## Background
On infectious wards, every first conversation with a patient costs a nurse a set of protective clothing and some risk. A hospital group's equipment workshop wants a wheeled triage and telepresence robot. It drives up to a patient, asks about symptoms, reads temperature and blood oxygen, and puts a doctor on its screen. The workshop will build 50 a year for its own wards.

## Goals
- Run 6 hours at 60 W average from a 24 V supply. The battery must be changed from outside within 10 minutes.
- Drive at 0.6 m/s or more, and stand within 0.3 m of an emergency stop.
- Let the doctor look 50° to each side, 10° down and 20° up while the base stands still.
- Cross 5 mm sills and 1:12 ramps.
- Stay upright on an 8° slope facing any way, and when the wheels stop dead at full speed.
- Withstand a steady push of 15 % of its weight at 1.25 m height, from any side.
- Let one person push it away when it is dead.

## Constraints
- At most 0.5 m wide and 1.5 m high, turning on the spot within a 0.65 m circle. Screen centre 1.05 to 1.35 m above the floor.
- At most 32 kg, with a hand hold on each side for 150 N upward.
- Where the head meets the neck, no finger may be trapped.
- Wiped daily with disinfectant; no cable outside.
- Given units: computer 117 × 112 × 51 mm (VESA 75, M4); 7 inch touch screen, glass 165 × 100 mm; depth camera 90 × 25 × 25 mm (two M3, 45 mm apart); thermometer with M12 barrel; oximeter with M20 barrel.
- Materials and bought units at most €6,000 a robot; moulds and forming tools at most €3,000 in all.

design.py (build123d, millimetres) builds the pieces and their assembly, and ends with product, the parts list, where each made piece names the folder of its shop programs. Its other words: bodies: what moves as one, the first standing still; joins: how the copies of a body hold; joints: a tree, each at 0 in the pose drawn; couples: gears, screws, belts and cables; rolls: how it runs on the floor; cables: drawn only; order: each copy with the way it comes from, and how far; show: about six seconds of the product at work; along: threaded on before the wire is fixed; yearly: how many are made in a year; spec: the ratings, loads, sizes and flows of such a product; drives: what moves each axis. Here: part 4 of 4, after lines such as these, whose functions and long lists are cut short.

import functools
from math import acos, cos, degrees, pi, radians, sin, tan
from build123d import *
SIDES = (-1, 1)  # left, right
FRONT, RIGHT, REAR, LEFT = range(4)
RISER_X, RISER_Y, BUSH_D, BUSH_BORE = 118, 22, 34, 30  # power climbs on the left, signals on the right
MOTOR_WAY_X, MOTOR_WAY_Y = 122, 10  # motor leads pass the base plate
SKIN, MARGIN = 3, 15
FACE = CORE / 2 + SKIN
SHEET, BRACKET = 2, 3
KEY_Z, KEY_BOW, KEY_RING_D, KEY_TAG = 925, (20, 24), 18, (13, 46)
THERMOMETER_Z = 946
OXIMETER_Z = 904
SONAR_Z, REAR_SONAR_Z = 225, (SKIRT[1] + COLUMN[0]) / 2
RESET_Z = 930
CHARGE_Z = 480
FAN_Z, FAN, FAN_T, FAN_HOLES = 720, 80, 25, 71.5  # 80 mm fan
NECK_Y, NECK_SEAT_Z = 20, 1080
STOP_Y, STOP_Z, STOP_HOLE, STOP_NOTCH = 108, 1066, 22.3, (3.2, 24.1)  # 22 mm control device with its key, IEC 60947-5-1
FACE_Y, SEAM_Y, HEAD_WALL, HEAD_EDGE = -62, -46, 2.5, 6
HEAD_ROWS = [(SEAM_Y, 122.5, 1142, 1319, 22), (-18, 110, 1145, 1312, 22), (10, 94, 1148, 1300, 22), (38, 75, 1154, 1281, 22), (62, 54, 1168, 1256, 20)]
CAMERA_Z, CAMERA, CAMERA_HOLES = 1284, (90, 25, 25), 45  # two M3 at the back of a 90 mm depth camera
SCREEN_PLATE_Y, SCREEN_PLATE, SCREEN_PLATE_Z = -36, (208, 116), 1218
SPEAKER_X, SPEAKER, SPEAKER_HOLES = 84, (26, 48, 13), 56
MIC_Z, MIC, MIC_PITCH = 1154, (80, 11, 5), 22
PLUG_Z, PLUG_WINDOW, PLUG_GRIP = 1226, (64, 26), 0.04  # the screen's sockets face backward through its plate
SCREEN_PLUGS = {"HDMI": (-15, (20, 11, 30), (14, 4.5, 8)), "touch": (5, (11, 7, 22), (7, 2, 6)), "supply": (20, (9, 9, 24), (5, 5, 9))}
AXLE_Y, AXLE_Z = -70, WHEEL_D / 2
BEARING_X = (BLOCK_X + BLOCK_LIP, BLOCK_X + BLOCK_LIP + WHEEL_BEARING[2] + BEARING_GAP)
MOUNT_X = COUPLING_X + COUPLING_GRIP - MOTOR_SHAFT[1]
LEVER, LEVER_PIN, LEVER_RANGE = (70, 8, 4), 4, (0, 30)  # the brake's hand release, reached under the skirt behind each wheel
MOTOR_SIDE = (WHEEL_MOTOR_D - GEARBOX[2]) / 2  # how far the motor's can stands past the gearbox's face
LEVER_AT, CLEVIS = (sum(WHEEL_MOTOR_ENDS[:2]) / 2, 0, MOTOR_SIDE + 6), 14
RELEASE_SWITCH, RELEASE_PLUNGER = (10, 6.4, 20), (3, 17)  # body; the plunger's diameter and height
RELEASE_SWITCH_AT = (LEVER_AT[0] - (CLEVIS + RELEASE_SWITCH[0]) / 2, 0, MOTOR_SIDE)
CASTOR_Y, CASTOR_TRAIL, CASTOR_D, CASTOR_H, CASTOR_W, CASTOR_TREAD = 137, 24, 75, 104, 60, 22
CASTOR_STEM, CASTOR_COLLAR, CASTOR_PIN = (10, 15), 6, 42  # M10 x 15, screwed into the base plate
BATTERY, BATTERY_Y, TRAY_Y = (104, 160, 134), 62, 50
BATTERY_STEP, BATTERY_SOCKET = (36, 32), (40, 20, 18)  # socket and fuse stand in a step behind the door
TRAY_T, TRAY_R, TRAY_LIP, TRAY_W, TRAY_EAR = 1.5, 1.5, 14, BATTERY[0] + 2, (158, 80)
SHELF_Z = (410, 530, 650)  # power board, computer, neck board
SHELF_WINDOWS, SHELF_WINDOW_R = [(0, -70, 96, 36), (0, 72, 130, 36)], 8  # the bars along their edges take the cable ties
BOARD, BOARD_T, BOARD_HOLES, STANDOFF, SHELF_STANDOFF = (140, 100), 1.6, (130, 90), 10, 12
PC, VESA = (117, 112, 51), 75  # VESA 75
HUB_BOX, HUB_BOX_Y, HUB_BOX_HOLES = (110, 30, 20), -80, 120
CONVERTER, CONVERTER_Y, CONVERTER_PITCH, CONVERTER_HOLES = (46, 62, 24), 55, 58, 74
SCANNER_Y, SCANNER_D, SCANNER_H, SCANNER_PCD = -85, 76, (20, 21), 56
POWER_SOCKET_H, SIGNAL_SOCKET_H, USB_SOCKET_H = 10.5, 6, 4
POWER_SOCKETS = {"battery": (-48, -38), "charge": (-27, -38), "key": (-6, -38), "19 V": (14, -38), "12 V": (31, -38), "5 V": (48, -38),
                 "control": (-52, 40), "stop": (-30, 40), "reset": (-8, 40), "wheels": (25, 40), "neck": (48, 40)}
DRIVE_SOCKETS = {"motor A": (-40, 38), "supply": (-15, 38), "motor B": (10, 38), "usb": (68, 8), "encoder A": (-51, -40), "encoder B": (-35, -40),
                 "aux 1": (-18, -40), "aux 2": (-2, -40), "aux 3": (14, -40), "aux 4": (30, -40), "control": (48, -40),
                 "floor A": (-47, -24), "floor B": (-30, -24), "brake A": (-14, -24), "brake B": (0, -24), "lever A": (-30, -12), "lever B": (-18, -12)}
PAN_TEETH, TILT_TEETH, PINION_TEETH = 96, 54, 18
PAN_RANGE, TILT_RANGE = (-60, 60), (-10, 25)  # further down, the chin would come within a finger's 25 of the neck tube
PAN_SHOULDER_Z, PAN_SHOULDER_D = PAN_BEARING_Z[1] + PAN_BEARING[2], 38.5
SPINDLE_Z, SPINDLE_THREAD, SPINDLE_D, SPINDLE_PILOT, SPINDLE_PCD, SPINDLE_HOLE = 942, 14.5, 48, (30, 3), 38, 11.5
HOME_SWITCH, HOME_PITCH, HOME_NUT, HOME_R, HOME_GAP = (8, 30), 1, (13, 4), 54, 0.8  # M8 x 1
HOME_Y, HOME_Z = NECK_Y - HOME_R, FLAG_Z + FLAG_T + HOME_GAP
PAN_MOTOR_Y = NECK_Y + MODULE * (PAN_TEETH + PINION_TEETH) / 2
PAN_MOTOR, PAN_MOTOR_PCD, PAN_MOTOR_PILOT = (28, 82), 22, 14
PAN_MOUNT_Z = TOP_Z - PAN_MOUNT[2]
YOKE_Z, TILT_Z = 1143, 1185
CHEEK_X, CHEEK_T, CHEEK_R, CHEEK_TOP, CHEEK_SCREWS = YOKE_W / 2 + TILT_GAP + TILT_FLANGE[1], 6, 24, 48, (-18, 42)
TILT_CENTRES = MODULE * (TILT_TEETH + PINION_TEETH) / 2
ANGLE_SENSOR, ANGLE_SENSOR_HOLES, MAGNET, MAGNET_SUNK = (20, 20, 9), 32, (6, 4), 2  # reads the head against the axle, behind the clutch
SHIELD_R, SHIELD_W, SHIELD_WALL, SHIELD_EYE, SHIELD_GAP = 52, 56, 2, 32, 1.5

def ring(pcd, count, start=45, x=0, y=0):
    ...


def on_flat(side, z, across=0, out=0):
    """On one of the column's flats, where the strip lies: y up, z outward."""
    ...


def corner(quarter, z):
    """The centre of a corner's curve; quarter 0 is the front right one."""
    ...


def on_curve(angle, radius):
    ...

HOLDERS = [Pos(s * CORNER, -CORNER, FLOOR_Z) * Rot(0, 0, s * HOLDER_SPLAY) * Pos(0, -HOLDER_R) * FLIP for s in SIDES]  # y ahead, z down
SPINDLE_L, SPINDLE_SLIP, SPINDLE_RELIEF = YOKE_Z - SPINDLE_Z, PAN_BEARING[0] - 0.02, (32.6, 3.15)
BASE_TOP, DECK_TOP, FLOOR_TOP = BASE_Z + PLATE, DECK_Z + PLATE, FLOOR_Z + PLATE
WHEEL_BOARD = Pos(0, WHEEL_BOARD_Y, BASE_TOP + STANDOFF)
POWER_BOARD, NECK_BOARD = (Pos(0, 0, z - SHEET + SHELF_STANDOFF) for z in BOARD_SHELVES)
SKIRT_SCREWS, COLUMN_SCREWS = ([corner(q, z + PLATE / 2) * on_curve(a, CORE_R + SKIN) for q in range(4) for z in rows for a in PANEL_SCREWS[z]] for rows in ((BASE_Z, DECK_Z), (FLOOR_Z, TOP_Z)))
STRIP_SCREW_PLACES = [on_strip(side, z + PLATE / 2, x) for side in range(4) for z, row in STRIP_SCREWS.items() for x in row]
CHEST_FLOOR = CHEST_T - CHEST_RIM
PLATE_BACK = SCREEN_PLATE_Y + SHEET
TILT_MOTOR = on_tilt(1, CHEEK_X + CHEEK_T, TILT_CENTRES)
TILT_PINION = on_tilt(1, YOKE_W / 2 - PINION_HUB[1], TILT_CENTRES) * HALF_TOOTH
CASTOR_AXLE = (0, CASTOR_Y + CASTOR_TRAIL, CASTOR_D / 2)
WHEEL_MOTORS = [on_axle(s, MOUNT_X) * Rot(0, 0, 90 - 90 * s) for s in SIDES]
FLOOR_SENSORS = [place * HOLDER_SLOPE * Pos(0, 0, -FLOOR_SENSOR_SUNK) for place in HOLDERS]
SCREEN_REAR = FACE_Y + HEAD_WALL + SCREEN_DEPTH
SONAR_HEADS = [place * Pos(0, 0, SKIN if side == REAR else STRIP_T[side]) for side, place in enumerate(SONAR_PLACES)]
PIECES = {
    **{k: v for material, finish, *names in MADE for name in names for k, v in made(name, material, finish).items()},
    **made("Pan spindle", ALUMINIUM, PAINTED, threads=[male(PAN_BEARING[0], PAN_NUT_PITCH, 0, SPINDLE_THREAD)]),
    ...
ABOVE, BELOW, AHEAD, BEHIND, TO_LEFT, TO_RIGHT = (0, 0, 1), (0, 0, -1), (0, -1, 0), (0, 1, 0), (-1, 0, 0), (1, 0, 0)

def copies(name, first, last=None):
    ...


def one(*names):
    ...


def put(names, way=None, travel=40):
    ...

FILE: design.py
def aside(name, steps, way, travel):
    """Built on the bench, then fitted as one."""
    return [{"group": name, "steps": steps}, put([f"@{name}"], way, travel)]


def outward(place):
    return tuple(Plane(place).z_dir)


def drive_steps(k, s):
    out, back = (s, 0, 0), (-s, 0, 0)
    bearing = lambda n: copies("Wheel bearing outer ring", n) + copies("Wheel bearing inner ring", n)
    motor = [put(copies("Motor mount", k)), put(copies("Mount dowel", 2 * k - 1, 2 * k), ABOVE, 12),
             put([f"{name}-{k}" for name in ("Wheel motor", "Wheel motor shaft", "Brake lever", "Release switch")], back, 30), put(copies("Gearbox screw", 4 * k - 3, 4 * k), out, 20)]
    return aside(f"drive {k}", [
        put(copies("Bearing block", k)), put(copies("Block dowel", 2 * k - 1, 2 * k), ABOVE, 12),
        *aside(f"axle {k}", [put(copies("Wheel axle", k)), put(bearing(2 * k), back, 50), put(copies("Bearing spacer", k), back, 45),
                             put(bearing(2 * k - 1), back, 30), put(copies("Axle circlip", k), back, 25)], out, 60),
        put(copies("Hair guard", k), out, 70), put(copies("Guard screw", 3 * k - 2, 3 * k), out, 15),
        put(copies("Parallel key", k), BELOW, 10), put(copies("Coupling", k), back, 20),
        *aside(f"motor {k}", motor, back, 20), put(copies("Coupling screw", 2 * k - 1, 2 * k), BELOW, 15),
    ], BELOW, 30) + [put(copies("Block screw", 4 * k - 3, 4 * k), ABOVE, 25), put(copies("Mount screw", 2 * k - 1, 2 * k), ABOVE, 20)]


def board_steps(name, first):
    return [put([name], ABOVE, 20), put(copies("Board screw", first, first + 3), ABOVE, 10)]


def shelf_group(k, fittings):
    return {"group": f"shelf {k}", "steps": [put(copies("Shelf", k)), put(copies("Flange nut", 4 * k - 3, 4 * k - 2), TO_RIGHT, 5), put(copies("Flange nut", 4 * k - 1, 4 * k), TO_LEFT, 5), *fittings]}


def bracket_steps(k, s):
    nuts = put(copies("Bracket nut", 2 * k - 1, 2 * k), (-s, 0, 0), 5)
    return [*aside(f"bracket {k}", [put(copies("Handle bracket", k)), nuts], (s, 0, 0), 20), put(copies("Top shelf screw", 2 * k - 1, 2 * k), (s, 0, 0), 35)]


def holder_steps(k):
    sensor = put(copies("Floor sensor", k), outward(FLOOR_SENSORS[k - 1]), 10)
    return [*aside(f"holder {k}", [put(copies("Sensor holder", k)), sensor], BELOW, 10), put(copies("Holder screw", 2 * k - 1, 2 * k), BELOW, 15)]


def panel_device_steps(side, name, k=1):
    way = Vector(outward(on_flat(side, 0)))
    return [put(copies(name, k), tuple(way)), put(copies(f"{name} nut", k), tuple(-way))]


def handle_steps(k):
    way = Vector(SIDES[k - 1], 0, 0)
    return [put(copies("Handle", k), tuple(way), 10), put(copies("Handle screw", 2 * k - 1, 2 * k), tuple(-way), 15)]


def strip_steps(side, name, fittings):
    return aside(name.lower(), [put([name]), *fittings], outward(on_flat(side, 0)), 60)


def wheel_steps(k, s):
    out = (s, 0, 0)
    return [put(copies("Wheel hub", k), out), put(copies("Axle washer", k), out, 5), put(copies("Axle screw", k), out, 15),
            put(copies("Wheel core", k) + copies("Tyre", k), out), put(copies("Wheel washer", 4 * k - 3, 4 * k), out, 5), put(copies("Wheel screw", 4 * k - 3, 4 * k), out)]


# The column is built on the bench, where a straight driver reaches each screw. One screw a shelf keeps each post from turning.
CAGE_STEPS = [
    shelf_group(1, [put(copies("Shelf standoff", 1, 4), BELOW, 15), *board_steps("Power board-1", 5)]),
    shelf_group(2, [put(one("Computer"), ABOVE, 10), put(copies("Computer screw", 1, 4), BELOW, 12), put(one("Vision stick"), AHEAD, 15)]),
    shelf_group(3, [put(copies("Shelf standoff", 5, 8), BELOW, 15), put(copies("Shelf nut", 1, 2), BELOW, 5), *board_steps("Neck board-1", 9),
                    put(one("USB hub"), ABOVE, 10), put(copies("USB hub screw", 1, 2), ABOVE, 12)]),
    put(["@shelf 1"]), put(copies("Column post", 1, 2), TO_LEFT, 10), put(copies("Shelf screw", 1, 2), TO_LEFT, 30),
    put(["@shelf 2"], TO_RIGHT, 10), put(copies("Shelf screw", 5, 6), TO_LEFT, 30), put(["@shelf 3"], TO_RIGHT, 10), *bracket_steps(1, -1),
    put(copies("Column post", 3, 4), TO_RIGHT, 10), put(copies("Shelf screw", 3, 4) + copies("Shelf screw", 7, 8), TO_RIGHT, 30), *bracket_steps(2, 1),
]
FLOOR_STEPS = [
    put(one("Column floor")), put(copies("Cable bush", 5, 6), ABOVE, 15), *holder_steps(1), *holder_steps(2),
    put(one("Floor cover"), ABOVE, 10), put(copies("Cover screw", 1, 4), ABOVE, 15),
    put(one("Converter 19 V", "Converter 12 V", "Converter 5 V"), ABOVE, 10), put(copies("Converter screw", 1, 6), ABOVE, 12),
]
FRAME_STEPS = [
    put(one("Base deck")), put(copies("Cable bush", 3, 4), ABOVE, 15), put(copies("Base post", 1, 4), BELOW, 10), put(copies("Post screw", 5, 8), ABOVE, 25),
    put(one("Scanner base", "Scanner head"), ABOVE, 10), put(copies("Scanner screw", 1, 4), BELOW, 15), put(copies("Band spacer", 1, 4), ABOVE, 10),
    *aside("floor", FLOOR_STEPS, ABOVE, 20), *aside("cage", CAGE_STEPS, ABOVE, 30), put(copies("Column screw", 1, 4), BELOW, 85),
]
PAN_STEPS = [
    put(one("Pan housing")), put(one("Pan bearing outer ring", "Pan bearing inner ring"), ABOVE, 105), put(one("Pan spacer"), ABOVE, 100),
    put(copies("Pan bearing outer ring", 2) + copies("Pan bearing inner ring", 2), ABOVE, 20), put(one("Housing circlip"), ABOVE, 15),
    put(one("Top deck"), BELOW, 15), put(copies("Housing screw", 1, 4), BELOW, 20), put(one("Pan spindle"), ABOVE, 140),
    put(one("Pan collar"), BELOW, 45), put(copies("Parallel key", 3), AHEAD, 10),
    *aside("pan wheel", [put(one("Pan wheel")), put(one("Pan stop pin"), ABOVE, 12), put(one("Home flag"), ABOVE, 15), put(copies("Flag screw", 1, 2), ABOVE, 12)], BELOW, 40),
    put(one("Wave spring"), BELOW, 15), put(one("Gland nut"), BELOW, 15),
    *aside("pan motor", [put(one("Pan motor mount")), put(copies("Mount dowel", 5, 6), ABOVE, 12), put(one("Pan motor", "Pan motor shaft"), BELOW, 30),
                         put(copies("Pan motor screw", 1, 2), ABOVE, 30), put(one("Pinion"), ABOVE, 20), put(one("Pinion screw"), BEHIND, 10)], BELOW, 40),
    put(copies("Pan mount screw", 1, 2), BELOW), put(one("Home switch"), ABOVE, 15), put(one("Home switch nut"), ABOVE, 25),
]
HEAD_STEPS = [
    put(one("Screen plate")), put(copies("Plate nut", 1, 8), AHEAD, 5),
    *aside("left cheek", [put(one("Cheek")), put(copies("Cheek dowel", 1, 2), AHEAD, 10), put(one("Tilt bearing outer ring", "Tilt bearing inner ring"), TO_RIGHT, 10)], BEHIND, 10),
    *aside("right cheek", [put(copies("Cheek", 2)), put(copies("Cheek dowel", 3, 4), AHEAD, 10), put(copies("Tilt bearing outer ring", 2) + copies("Tilt bearing inner ring", 2), TO_LEFT, 10),
                           put(one("Tilt motor", "Tilt motor shaft"), TO_RIGHT, 30), put(copies("Tilt motor screw", 1, 4), TO_LEFT, 15),
                           put(copies("Pinion", 2), TO_LEFT, 20), put(copies("Pinion screw", 2), outward(TILT_PINION * on_curve(180, 0)), 10),
                           put(one("Gear guard"), TO_LEFT, 25), put(copies("Gear guard screw", 1, 2), TO_LEFT, 25)], BEHIND, 10),
    put(copies("Cheek screw", 1, 4), AHEAD, 12), put(one("Screen pad"), AHEAD, 10), put(one("Depth camera"), AHEAD, 10), put(copies("Camera screw", 1, 2), BEHIND, 10),
    put(copies("Speaker", 1, 2), BEHIND, 20), put(copies("Speaker screw", 1, 4), BEHIND, 10),
]
FACE_STEPS = [
    put(one("Head bezel")), put(copies("Bezel insert", 1, 4), BEHIND, 10),
    {"put": one("Microphone array"), "path": [[0, 5, 0], [0, 0, 30], [0, 30, 0]]}, put(one("Screen"), BEHIND, 30),
]
STRIP_SCREW_COUNT = len(STRIP_SCREW_PLACES) // 4
ORDER = [
    put(one("Base plate")), put(one("Anti-tip skid"), BELOW, 10), put(copies("Skid nut", 1, 2), TO_RIGHT, 15), put(copies("Skid screw", 1, 2), ABOVE, 35),
    *drive_steps(1, -1), *drive_steps(2, 1),
    put(one("Castor pillar"), BELOW, 10), put(one("Castor stem", "Castor fork", "Castor wheels"), BELOW, 30),
    put(copies("Cable bush", 1, 2), ABOVE, 15), put(copies("Hex standoff", 1, 4), ABOVE, 10), *board_steps("Drive board-1", 1),
    put(one("Battery tray"), ABOVE, 20), put(copies("Tray screw", 1, 2), ABOVE, 12), put(one("Battery strap"), ABOVE, 20), put(copies("Strap screw", 1, 4), ABOVE, 15),
    *aside("frame", FRAME_STEPS, ABOVE, 150), put(copies("Post screw", 1, 4), BELOW, 25),
    *aside("pan", PAN_STEPS, ABOVE, 120), put(copies("Post screw", 9, 12), ABOVE, 25),
    *aside("shoulder", [put(one("Shoulder")), put(one("Shoulder seal"), ABOVE, 90), put(one("Stop button"), ABOVE), put(one("Stop button nut"), BELOW)], ABOVE, 170),
    *aside("neck cover", [put(one("Neck cover")), put(one("Neck wiper"), BELOW, 10)], ABOVE, 70), put(copies("Neck screw", 1, 4), ABOVE, 20),
    put(one("Yoke"), ABOVE, 10), put(copies("Yoke screw", 1, 4), ABOVE, 25),
    *aside("tilt wheel", [put(one("Tilt wheel")), put(one("Clutch lining"), TO_LEFT, 10)], TO_RIGHT, 10), *aside("head", HEAD_STEPS, AHEAD, 70), put(one("Tilt spacer"), BEHIND),
    *aside("tilt axle", [put(one("Tilt axle")), put(one("Sensor magnet"), TO_LEFT, 10)], TO_LEFT, 110),
    put(one("Tilt axle clip"), BEHIND, 30), put(copies("Tilt spacer", 2), TO_RIGHT, 25), put(one("Disc spring"), TO_RIGHT, 20), put(copies("Disc spring", 2), TO_RIGHT, 20),
    put(one("Clutch nut"), TO_RIGHT, 20), put(one("Tilt axle screw"), ABOVE, 20),
    put(one("Tilt stop pin"), TO_LEFT, 30), put(one("Angle sensor"), TO_LEFT, 10), put(copies("Angle sensor screw", 1, 2), TO_LEFT, 12),
    put(one("Front shield"), AHEAD, 70), put(copies("Shield screw", 1, 2), AHEAD, 25), *aside("face", FACE_STEPS, AHEAD, 40), put(copies("Bezel screw", 1, 4), BEHIND, 12),
    put(one("HDMI plug", "Touch plug", "Supply plug"), BEHIND), put(one("Rear shield"), BEHIND, 60), put(copies("Shield screw", 3, 4), BEHIND, 25),
    put(one("Head shell"), BEHIND, 130), put(copies("Shell screw", 1, 4), BEHIND, 70),
    put(one("Battery"), BEHIND, 170), *aside("band cover", [put(one("Band cover")), *panel_device_steps(REAR, "Sonar", 3)], BEHIND, 220),
    *[put(copies("Rear skirt panel", q), outward(corner(q, 0) * on_curve(45, 0)), 60) for q in (1, 2)],
    put(one("Right skirt panel"), TO_RIGHT, 160), put(one("Left skirt panel"), TO_LEFT, 160),
    *[put(copies("Column panel", q + 1), outward(corner(q, 0) * on_curve(45, 0)), 60) for q in range(4)],
    *[put(copies("Panel screw", k), outward(place), 15) for k, place in enumerate(SKIRT_SCREWS + COLUMN_SCREWS, 1)],
    *strip_steps(FRONT, "Front strip-1", [put(one("Chest bezel"), AHEAD, 10), *panel_device_steps(FRONT, "Thermometer"), *panel_device_steps(FRONT, "Oximeter")]),
    *strip_steps(RIGHT, "Right strip-1", [*handle_steps(2), put(one("Key switch", "Key"), TO_RIGHT), put(one("Key switch nut"), TO_LEFT)]),
    *strip_steps(REAR, "Rear strip-1", [*panel_device_steps(REAR, "Reset button"), *panel_device_steps(REAR, "Charge socket"),
                                        put(one("Fan"), AHEAD, 10), put(copies("Fan screw", 1, 4), BEHIND), put(copies("Fan nut", 1, 4), AHEAD, 15)]),
    *strip_steps(LEFT, "Left strip-1", handle_steps(1)),
    *strip_steps(FRONT, "Front skirt strip-1", panel_device_steps(FRONT, "Sonar", 1)),
    *strip_steps(RIGHT, "Side skirt strip-1", panel_device_steps(RIGHT, "Sonar", 2)),
    *strip_steps(REAR, "Rear skirt strip-1", [put(one("Door pad"), AHEAD, 10)]),
    *strip_steps(LEFT, "Side skirt strip-2", panel_device_steps(LEFT, "Sonar", 4)),
    *[put(copies("Strip screw", side * STRIP_SCREW_COUNT + 1, (side + 1) * STRIP_SCREW_COUNT), outward(on_flat(side, 0)), 15) for side in range(4)],
    put(copies("Bracket screw", 1, 2), TO_LEFT, 15), put(copies("Bracket screw", 3, 4), TO_RIGHT, 15),
    *wheel_steps(1, -1), *wheel_steps(2, 1),
    {"put": one("Key ring"), "in_place": "opened"}, {"put": one("Key tag"), "along": "Key ring-1"},
]


# Harness

def lead(d, colour, *way):
    """A cable from corner to corner, each rounded to 3.5 diameters; a name among the corners is the body that carries those after it."""
    body, corners = "base", []
    for item in way:
        if isinstance(item, str):
            body = item
        else:
            corners.append((body, Vector(item)))
    runs = [b - a for (_, a), (_, b) in zip(corners, corners[1:])]
    points = [(*corners[0], runs[0])]
    for (body, at), before, after in zip(corners[1:], runs, runs[1:]):
        back = 3.5 * d * tan(radians(before.get_angle(after)) / 2)
        points += [(body, at - before.normalized() * back, before), (body, at + after.normalized() * back, after)]
    points.append((*corners[-1], runs[-1]))
    return {"d": d, "finish": f"{colour} rubber", "through": [[body, [round(v, 1) for v in at], [round(v, 3) for v in run.normalized()]] for body, at, run in points]}


def rise(board, sockets, name, z):
    """From a socket on a board straight up to z."""
    height = SIGNAL_SOCKET_H if name.startswith(("encoder", "aux", "control", "floor", "brake", "lever")) else POWER_SOCKET_H
    at = (board * Pos(*sockets[name], BOARD_T + height)).position
    return [tuple(at), (at.X, at.Y, z)]


def power(name, z):
    return rise(POWER_BOARD, POWER_SOCKETS, name, z)


def wheels(name, z):
    return rise(WHEEL_BOARD, DRIVE_SOCKETS, name, z)


def neck(name, z):
    return rise(NECK_BOARD, DRIVE_SOCKETS, name, z)


def usb(board, x, z):
    """Out of a drive board's right edge to x, and up to z."""
    at = (board * Pos(*DRIVE_SOCKETS["usb"], BOARD_T + USB_SOCKET_H)).position
    return [tuple(at), *lane(x, at.Y, at.Z, z)]


def hub_port(k, z):
    x = 15 * (k - 4)
    return [(x, HUB_BOX_Y, z), (x, HUB_BOX_Y, SHELF_Z[2] + HUB_BOX[2])]


def lane(x, y, start, end):
    return [(x, y, start), (x, y, end)]


def riser(s, i, j, start, end):
    """One of the five places in a cable bush."""
    return lane(s * (RISER_X + 6 * i), RISER_Y + 7 * j, start, end)


def converter_lead(k, x, y):
    """Out of the front or the back of a converter, to y."""
    x, z = k * CONVERTER_PITCH + x, FLOOR_TOP + CONVERTER[2] / 2
    return [(x, CONVERTER_Y + CONVERTER[1] / 2 * (1 if y > CONVERTER_Y else -1), z), (x, y, z)]


def pc_port(x, y):
    z = SHELF_Z[1] + PC[2] / 2
    return [(x, PC[1] / 2 * (1 if y > 0 else -1), z), (x, y, z)]


def spindle_way(k, low, high):
    """Up through the spindle, in one of eight places; the loop below it takes the twist."""
    x, y = [(0, NECK_Y), *ring(17, 7, 0, y=NECK_Y)][k]
    return [(x, y, low), "neck", (x, y + 0.01, SPINDLE_Z + SPINDLE_L / 2), (x, y, high), "head"]


def to_screen(name):
    """Behind the tilt axle, and forward into a plug of the screen."""
    x, (_, _, length), _ = SCREEN_PLUGS[name]
    return [(x / 2, NECK_Y + 15, TILT_Z - 3), (x, NECK_Y + 15, PLUG_Z), (x, SCREEN_REAR + length, PLUG_Z)]


def sonar_lead(side, room):
    return [tuple((SONAR_HEADS[side] * Pos(0, 0, -depth)).position) for depth in (22, 22 + room)]


def motor_leads(s, bridge):
    x, y, side = s * MOTOR_WAY_X, MOTOR_WAY_Y, s * (MOUNT_X + MOTOR_SIDE)
    switch = (side + s * RELEASE_SWITCH[2], AXLE_Y + RELEASE_SWITCH_AT[0], AXLE_Z)
    return [lead(5, "red", (side, y - 7, AXLE_Z), *lane(x + s * 4, y - 7, AXLE_Z, 168), (x + s * 4, -48, 168), *wheels(f"motor {bridge}", 168)[::-1]),
            lead(2.5, "black", (side, y, AXLE_Z), *lane(x - s * 8, y, AXLE_Z, 150), (x - s * 16, -56, 150), *wheels(f"brake {bridge}", 150)[::-1]),
            lead(3, "grey", (side, y + 7, AXLE_Z), *lane(x + s * 2, y + 7, AXLE_Z, 158), (x - s * 12, -60, 158), (s * 66, -80, 158), *wheels(f"encoder {bridge}", 158)[::-1]),
            lead(2.5, "yellow", switch, (s * 96, *switch[1:]), *lane(x - s * 6, y + 8, AXLE_Z, 142), (x - s * 22, -12, 142), (x - s * 22, -84, 154), *wheels(f"lever {bridge}", 154)[::-1])]


def floor_lead(k, s, socket):
    """Back along the underside of the column's floor, above the scanner's plane."""
    x, y, z = FLOOR_SENSORS[k].position
    back = Plane(HOLDERS[k]).y_dir * -30
    return lead(2.5, "grey", (x, y, z), (x + back.X, y + back.Y, z), (s * 70, -45, z), (s * RISER_X, -15, z), *riser(s, 0, 0, z, 192), (s * RISER_X, -40, 192), *wheels(socket, 192)[::-1])


TILT_TAIL = (CHEEK_X + CHEEK_T + 13, NECK_Y - TILT_CENTRES, TILT_Z + 72)
PAN_TAIL = PAN_MOUNT_Z - PAN_MOTOR[1]
BATTERY_PLUG = (BATTERY_Y + (BATTERY[1] + BATTERY_SOCKET[1]) / 2 - BATTERY_STEP[0], BASE_TOP + TRAY_T + BATTERY[2] - BATTERY_STEP[1] + BATTERY_SOCKET[2] / 2)  # y and z
ANGLE_SENSOR_X, HOME_TAIL = -CHEEK_X - CHEEK_T - ANGLE_SENSOR[2] / 2, HOME_Z + HOME_SWITCH[1]
MIC_LEAD_X = -(SHIELD_W / 2 + CHEEK_X) / 2  # between the front shield and the left cheek

CABLES = [
    lead(7, "red", (0, *BATTERY_PLUG), (-66, *BATTERY_PLUG), (-66, 60, BATTERY_PLUG[1]), *riser(-1, -1, -1, BATTERY_PLUG[1], 470), *power("battery", 470)[::-1]),
    lead(4, "red", (0, FACE + SHEET - 18, CHARGE_Z), (6, 60, CHARGE_Z), *power("charge", CHARGE_Z)[::-1]),
    lead(6, "red", *power("wheels", 460), (-20, 15, 460), *riser(-1, -1, 1, 460, 186), (-112, -48, 186), *wheels("supply", 186)[::-1]),
    lead(3, "grey", *power("control", 450), (-30, 4, 450), *riser(1, -1, -1, 450, 178), (112, -50, 178), *wheels("control", 178)[::-1]),
    lead(5, "red", *power("neck", 470), *lane(97, 40, 470, 700), (30, 62, 700), *neck("supply", 700)[::-1]),
    lead(4, "black", (FACE + SHEET - 30, 0, KEY_Z), *lane(98, 0, KEY_Z, 470), *power("key", 470)[::-1]),
    lead(4, "yellow", *lane(0, STOP_Y, STOP_Z - 36, 945), (-50, STOP_Y, 945), (-50, 52, 945), *lane(-98, 52, 945, 490), *power("stop", 490)[::-1]),
    lead(3, "blue", (0, FACE + SHEET - 24, RESET_Z), (0, STOP_Y, RESET_Z), (-56, STOP_Y, RESET_Z), (-56, 44, RESET_Z), *lane(-92, 44, RESET_Z, 483), (-40, 56, 483), *power("reset", 483)[::-1]),
    *[lead(4, "red", *power(name, 452), *lane(POWER_SOCKETS[name][0] - 14, SHELF_WINDOWS[0][1], 452, FLOOR_TOP + CONVERTER[2] / 2), *converter_lead(k, 14, -5)[::-1])
      for k, name in ((-1, "19 V"), (0, "12 V"), (1, "5 V"))],
    lead(4, "black", *converter_lead(-1, -14, 110), (-72, 110, SHELF_Z[1] + PC[2] / 2), *pc_port(-40, 110)[::-1]),
    lead(2.5, "black", *converter_lead(0, -10, 114), (-10, 114, 650), (-10, 136, 650), (-10, 136, FAN_Z - FAN / 2)),
    lead(3, "black", *converter_lead(0, 14, 108), (14, 108, 660), (30, 108, 880), (30, 50, 880), *spindle_way(2, 880, 1160), *to_screen("supply")),
    lead(4, "black", *converter_lead(1, -14, 118), (44, 118, 385), *lane(44, -114, 385, SHELF_Z[2] + 10), (44, HUB_BOX_Y - HUB_BOX[1] / 2, SHELF_Z[2] + 10)),
    lead(4, "blue", *pc_port(20, -114), (20, -114, SHELF_Z[2] + 10), (20, HUB_BOX_Y - HUB_BOX[1] / 2, SHELF_Z[2] + 10)),
    lead(4, "blue", *usb(WHEEL_BOARD, 124, 198), *riser(1, 1, -1, 198, 695), *hub_port(7, 695)),
    lead(3.5, "black", (0, SCANNER_Y + SCANNER_D / 2, 281), (0, RISER_Y + 7, 281), *riser(1, -1, 1, 281, 707), *hub_port(6, 707)),
    lead(4, "blue", *usb(NECK_BOARD, 105, 715), (105, -34, 715), *hub_port(5, 715)),
    *motor_leads(-1, "A"), *motor_leads(1, "B"), floor_lead(0, -1, "floor A"), floor_lead(1, 1, "floor B"),
    lead(3, "grey", *sonar_lead(LEFT, 32), (-96, -72, SONAR_Z + 8), *wheels("aux 1", 200)[::-1]),
    lead(3, "grey", *sonar_lead(FRONT, 16), (0, -117, 190), *wheels("aux 2", 165)[::-1]),
    lead(3, "grey", *sonar_lead(REAR, 26), *riser(1, 1, 1, REAR_SONAR_Z, 240), (88, RISER_Y + 7, 240), (88, -50, 240), *wheels("aux 3", 200)[::-1]),
    lead(3, "grey", *sonar_lead(RIGHT, 32), (96, -72, SONAR_Z), *wheels("aux 4", 200)[::-1]),
    *[lead(3, "grey", (0, -FACE - SKIN - CHEST_FLOOR + 26, z), (0, -100, z), *neck(name, z)[::-1]) for name, z in (("aux 1", THERMOMETER_Z), ("aux 3", OXIMETER_Z))],
    lead(2.5, "grey", *lane(0, HOME_Y, HOME_TAIL, HOME_TAIL + 14), (0, -64, HOME_TAIL + 14), (-6, -64, 840), *neck("aux 2", 840)[::-1]),
    lead(3.5, "red", *lane(-5, PAN_MOTOR_Y, PAN_TAIL, 842), *neck("motor A", 842)[::-1]),
    lead(3, "grey", *lane(5, PAN_MOTOR_Y, PAN_TAIL, 856), *neck("encoder A", 856)[::-1]),
    *[lead(3, colour, *neck(name, z), *spindle_way(k, low, 1162), *lane(12, y, TILT_Z, 1274), *lane(TILT_TAIL[0], TILT_TAIL[1] + y, 1274, TILT_TAIL[2]))
      for colour, name, z, k, low, y in (("red", "motor B", 880, 1, 915, 5), ("grey", "encoder B", 830, 7, 830, -2))],
    lead(2.5, "grey", *neck("aux 4", 866), *spindle_way(5, 866, 1162), *lane(-9, 9, TILT_Z, 1252), *lane(ANGLE_SENSOR_X, NECK_Y, 1252, TILT_Z + ANGLE_SENSOR[1] / 2)),
    lead(4, "black", *pc_port(-28, 108), (-32, 108, 872), (-32, 50, 872), *spindle_way(4, 872, 1160), *to_screen("HDMI")),
    lead(4, "blue", *pc_port(-8, 106), (-22, 106, 890), (-22, 56, 890), *spindle_way(6, 890, 1162), *lane(-2, 4, TILT_Z, CAMERA_Z), (-2, SCREEN_PLATE_Y, CAMERA_Z)),
    lead(3, "blue", *hub_port(3, 874)[::-1], *spindle_way(3, 874, 1160), *to_screen("touch")),
    lead(3, "blue", *hub_port(4, 880)[::-1], *spindle_way(0, 880, 1163), (-4, -9, TILT_Z), (MIC_LEAD_X, -9, TILT_Z), (MIC_LEAD_X, -24, MIC_Z + 3), (MIC_LEAD_X, FACE_Y + HEAD_WALL + MIC[2], MIC_Z + 3)),
    *[lead(1.5, colour, "head", (s * 29, SCREEN_REAR, z), (s * 29, -26, z), (s * 29, 8, z + 15), (s * 76, 8, z + 15), (s * 78, -8, z + 2), (s * 78, PLATE_BACK + SPEAKER[2], z + 2))
      for s in SIDES for colour, z in (("red", 1229), ("black", 1226))],
]


def wheel_body(k):
    return [*(f"{name}-{k}" for name in ("Wheel axle", "Bearing spacer", "Axle circlip", "Coupling", "Wheel motor shaft", "Parallel key", "Wheel hub", "Wheel core", "Tyre", "Axle washer", "Axle screw")),
            *copies("Wheel bearing inner ring", 2 * k - 1, 2 * k), *copies("Coupling screw", 2 * k - 1, 2 * k), *copies("Wheel washer", 4 * k - 3, 4 * k), *copies("Wheel screw", 4 * k - 3, 4 * k)]


def hinge(name, on, moves, at, axis, **more):
    return {"name": name, "type": "hinge", "on": on, "moves": moves, "at": list(at), "axis": list(axis), **more}


def joined(how, piece, first, last, *hosts):
    """Joins a run of copies to their hosts, an equal share to each."""
    names = copies(piece, first, last)
    return [[name, hosts[k * len(hosts) // len(names)], how] for k, name in enumerate(names)]


product = {
    "name": "Hospital triage and telepresence robot",
    "yearly": 50,
    "pieces": PIECES,
    "bodies": {
        "base": one("Base plate"),
        "left wheel": wheel_body(1),
        "right wheel": wheel_body(2),
        "left brake lever": copies("Brake lever", 1),
        "right brake lever": copies("Brake lever", 2),
        "castor fork": one("Castor fork"),
        "castor wheels": one("Castor wheels"),
        "scanner head": one("Scanner head"),
        "neck": [*one("Pan spindle", "Pan collar", "Pan wheel", "Pan stop pin", "Wave spring", "Gland nut", "Yoke", "Tilt axle", "Tilt axle screw", "Tilt axle clip", "Tilt wheel", "Clutch nut", "Tilt stop pin"),
                 *one("Clutch lining", "Sensor magnet", "Home flag", "Front shield", "Rear shield"), *copies("Flag screw", 1, 2), *copies("Shield screw", 1, 4),
                 *(name for piece in ("Pan bearing inner ring", "Tilt bearing inner ring", "Tilt spacer", "Disc spring") for name in copies(piece, 1, 2)),
                 *copies("Parallel key", 3), *copies("Yoke screw", 1, 4)],
        "pan pinion": one("Pan motor shaft", "Pinion", "Pinion screw"),
        "head": [*one("Screen plate", "Screen pad", "Screen", "Depth camera", "Microphone array", "Head bezel", "Head shell", "Tilt motor"), *copies("Plate nut", 1, 8),
                 *one("Gear guard", "Angle sensor", "HDMI plug", "Touch plug", "Supply plug"),
                 *(name for piece in ("Cheek", "Tilt bearing outer ring", "Camera screw", "Speaker", "Gear guard screw", "Angle sensor screw") for name in copies(piece, 1, 2)),
                 *(name for piece in ("Tilt motor screw", "Cheek screw", "Cheek dowel", "Speaker screw", "Bezel insert", "Bezel screw", "Shell screw") for name in copies(piece, 1, 4))],
        "tilt pinion": ["Tilt motor shaft-1", "Pinion-2", "Pinion screw-2"],
    },
    # Set screws, the castor's stem and the screws of the drives and the neck go in with medium thread locker; it is no join of its own
    # The skid's screws go in dry, to 0.5 Nm, and are held by their nylon patch
    "joins": [
        *joined("press", "Block dowel", 1, 4, *copies("Bearing block", 1, 2)),
        *joined("press", "Mount dowel", 1, 6, *copies("Motor mount", 1, 2), "Pan motor mount-1"),
        *joined("press", "Cheek dowel", 1, 4, *copies("Cheek", 1, 2)),
        *joined("press", "Wheel bearing inner ring", 1, 4, *copies("Wheel axle", 1, 2)),
        *joined("press", "Tilt bearing outer ring", 1, 2, *copies("Cheek", 1, 2)),
        *joined("snap", "Axle circlip", 1, 2, *copies("Wheel axle", 1, 2)),
        *joined("snap", "Cable bush", 1, 6, "Base plate-1", "Base deck-1", "Column floor-1"),
        # Self-clinching nuts and standoffs: the sheet flows into their groove as they are pressed in
        *joined("press", "Bracket nut", 1, 4, *copies("Handle bracket", 1, 2)),
        *joined("press", "Flange nut", 1, 12, *copies("Shelf", 1, 3)),
        *joined("press", "Shelf standoff", 1, 8, "Shelf-1", "Shelf-3"),
        *joined("press", "Shelf nut", 1, 2, "Shelf-3"),
        *joined("press", "Plate nut", 1, 8, "Screen plate-1"),
        *joined("glue", "Bezel insert", 1, 4, "Head bezel-1"),
        *joined("glue", "Floor sensor", 1, 2, *copies("Sensor holder", 1, 2)),
        ["Pan bearing inner ring-2", "Pan spindle-1", "glue"],  # retaining compound; the lower ring slides under the wave spring
        ["Housing circlip-1", "Pan housing-1", "snap"], ["Tilt axle clip-1", "Tilt axle-1", "snap"], ["Pan stop pin-1", "Pan wheel-1", "press"], ["Tilt stop pin-1", "Yoke-1", "press"],
        ["Shoulder seal-1", "Shoulder-1", "glue"], ["Door pad-1", "Rear skirt strip-1", "glue"], ["Screen pad-1", "Screen plate-1", "glue"],
        ["Neck wiper-1", "Neck cover-1", "glue"], ["Microphone array-1", "Head bezel-1", "glue"], ["Clutch lining-1", "Tilt wheel-1", "glue"], ["Sensor magnet-1", "Tilt axle-1", "glue"],
        # Plugged in, and held by the springs of their sockets
        ["Vision stick-1", "Computer-1", "press"], *[[plug, "Screen-1", "press"] for plug in one("HDMI plug", "Touch plug", "Supply plug")],
        ["Key ring-1", "Key-1", "linked"], ["Key tag-1", "Key ring-1", "linked"],
    ],
    "joints": [
        hinge("left wheel", "base", "left wheel", (-BEARING_X[1], AXLE_Y, AXLE_Z), TO_RIGHT),
        hinge("right wheel", "base", "right wheel", (BEARING_X[1], AXLE_Y, AXLE_Z), TO_RIGHT),
        *[hinge(f"{side} brake release", "base", f"{side} brake lever", (WHEEL_MOTORS[k - 1] * Pos(LEVER_AT)).position, axis, range=list(LEVER_RANGE), holds_by=[f"Wheel motor-{k}", f"Brake lever-{k}"])
          for k, side, axis in ((1, "left", BELOW), (2, "right", ABOVE))],
        hinge("castor swivel", "base", "castor fork", (0, CASTOR_Y, CASTOR_H - CASTOR_COLLAR), ABOVE),
        hinge("castor roll", "castor fork", "castor wheels", CASTOR_AXLE, TO_RIGHT),
        hinge("scanner", "base", "scanner head", (0, SCANNER_Y, DECK_TOP + SCANNER_H[0]), ABOVE),
        hinge("pan", "base", "neck", (0, NECK_Y, PAN_SHOULDER_Z), ABOVE, range=list(PAN_RANGE)),
        hinge("pan motor", "base", "pan pinion", (0, PAN_MOTOR_Y, PAN_MOUNT_Z), ABOVE),
        hinge("tilt", "neck", "head", (0, NECK_Y, TILT_Z), TO_LEFT, range=list(TILT_RANGE)),
        hinge("tilt motor", "head", "tilt pinion", TILT_MOTOR.position, TO_LEFT),
    ],
    "couples": [
        {"follows": "pan motor", "drive": "pan", "ratio": -PAN_TEETH / PINION_TEETH, "between": ["Pinion-1", "Pan wheel-1"]},
        {"follows": "tilt motor", "drive": "tilt", "ratio": TILT_TEETH / PINION_TEETH, "between": ["Pinion-2", "Tilt wheel-1"]},
    ],
    "drives": [
        {"joint": "left wheel", "by": ["Wheel motor-1", "Wheel motor shaft-1"], "rated": 2.5, "peak": 5, "speed": 504, "brake": True},
        {"joint": "right wheel", "by": ["Wheel motor-2", "Wheel motor shaft-2"], "rated": 2.5, "peak": 5, "speed": 504, "brake": True},
        {"joint": "pan", "by": one("Pan motor", "Pan motor shaft"), "rated": 2, "peak": 4, "speed": 60},
        {"joint": "tilt", "by": one("Tilt motor", "Tilt motor shaft"), "rated": 2, "peak": 4, "speed": 45},
        {"joint": "scanner", "by": one("Scanner base", "Scanner head"), "rated": 0.005, "peak": 0.01, "speed": 3600},
    ],
    "rolls": {"along": list(AHEAD), "wheels": [["left wheel", "Tyre-1"], ["right wheel", "Tyre-2"], ["castor roll", "Castor wheels-1"]]},
    # Supply rails
    #   24 V main: battery, 25.6 V behind its 20 A fuse, through the main relay that the key switch closes.
    #   24 V motors: from the main rail, 10 A fuse, through two force-guided relays in series and a transistor that charges the
    #     bridges' capacitors over 15 ms. The drive board turns that on by an output of its own, so the neck, behind its 2 A fuse, moves while the robot is parked or charging.
    #   24 V logic: 2 A fuse, to the regulator on each board, which gives 5 V to its controller, encoders and sensors.
    #   24 V permit: from the logic rail through both closed contacts of the stop button. It feeds the relays' coils.
    #     The relays hold themselves: after a stop only the reset button closes them again, and not if a contact has welded.
    #   24 V ready: from the permit rail through both release switches in series, 0.27 A. It lifts the brakes and wakes the wheels' bridges,
    #     each by an output of its own, and only while commands arrive. With a lever out or the charger's plug in, the wheels can't be driven.
    #   19 V, 4 A: computer.  12 V, 3 A: screen and fan.  5 V, 5 A: USB hub, which feeds scanner, microphones and touch panel.
    #   Charging: 29.2 V, 5 A from the rear socket through a 7.5 A fuse, ahead of the main relay.
    # Drive board: left and right motor on bridges A and B (2.5 A, 5 A peak), their encoders, brakes (0.13 A), release switches and floor sensors on A and B,
    #   the four sonars on aux 1 to 4, the permit rail, the soft start and the charger's sense on control, USB to the hub.
    #   Control, release switches and floor sensors have JST EH plugs; encoders, brakes and sonars, with as many pins, have JST PH.
    # Neck board: pan and tilt motor on bridges A and B (0.2 A, limited to 0.36 A, which is 4 Nm), their encoders on A and B,
    #   thermometer on aux 1, the pan's home switch on aux 2, oximeter on aux 3, the tilt's angle sensor on aux 4, USB to the hub.
    # Through the spindle: HDMI, 12 V and touch to the screen, USB to camera and microphones, the tilt motor, its encoder and the angle sensor.
    #   The screen's audio board drives both speakers. The worm holds the tilt, and nothing loads the pan, so the neck has no brakes.
    # Stopping: the castor lifts at 1.77 m/s2, or 2.0 Nm of braking at each wheel, on the level or on a ramp. The controller ramps at 1 m/s2, brakes with
    #   1.5 Nm at most, and keeps to 0.25 m/s from where the floor sensors see a ramp or a sill until the castor has left it. At the stop button, the key
    #   or a lost supply the bridges let go and the spring brakes slip at 1.8 Nm: 1.57 m/s2, 0.45 s and 0.16 m from full speed on the level.
    #   They hold on 9 degrees; their levers free the wheels.
    # Each lead ends in a keyed plug and is tied to the posts and shelves; ties and all plugs but the screen's three are left out
    "cables": CABLES,
    "order": ORDER,
    "show": [
        {"move": {"roll": 500, "scanner": 1440}, "seconds": 2},
        {"move": {"pan": 45, "tilt": -10, "scanner": 2160}, "seconds": 1},
        {"move": {"pan": -45, "tilt": 20, "scanner": 3240}, "seconds": 1.5},
        {"move": {"roll": 0, "pan": 0, "tilt": 0, "scanner": 4320}, "seconds": 1.5},
    ],
    "spec": {
        "grams": 25000,
        "size": [None, None, HEAD_ROWS[0][3]], "volts": 24, "watts": 60, "run_hours": 6,
        "mates": [["Shelf-2", "VESA 75"]],
        "loads": [{"on": f"Handle-{k}", "newtons": 150, "way": list(ABOVE)} for k in (1, 2)],
    },
}
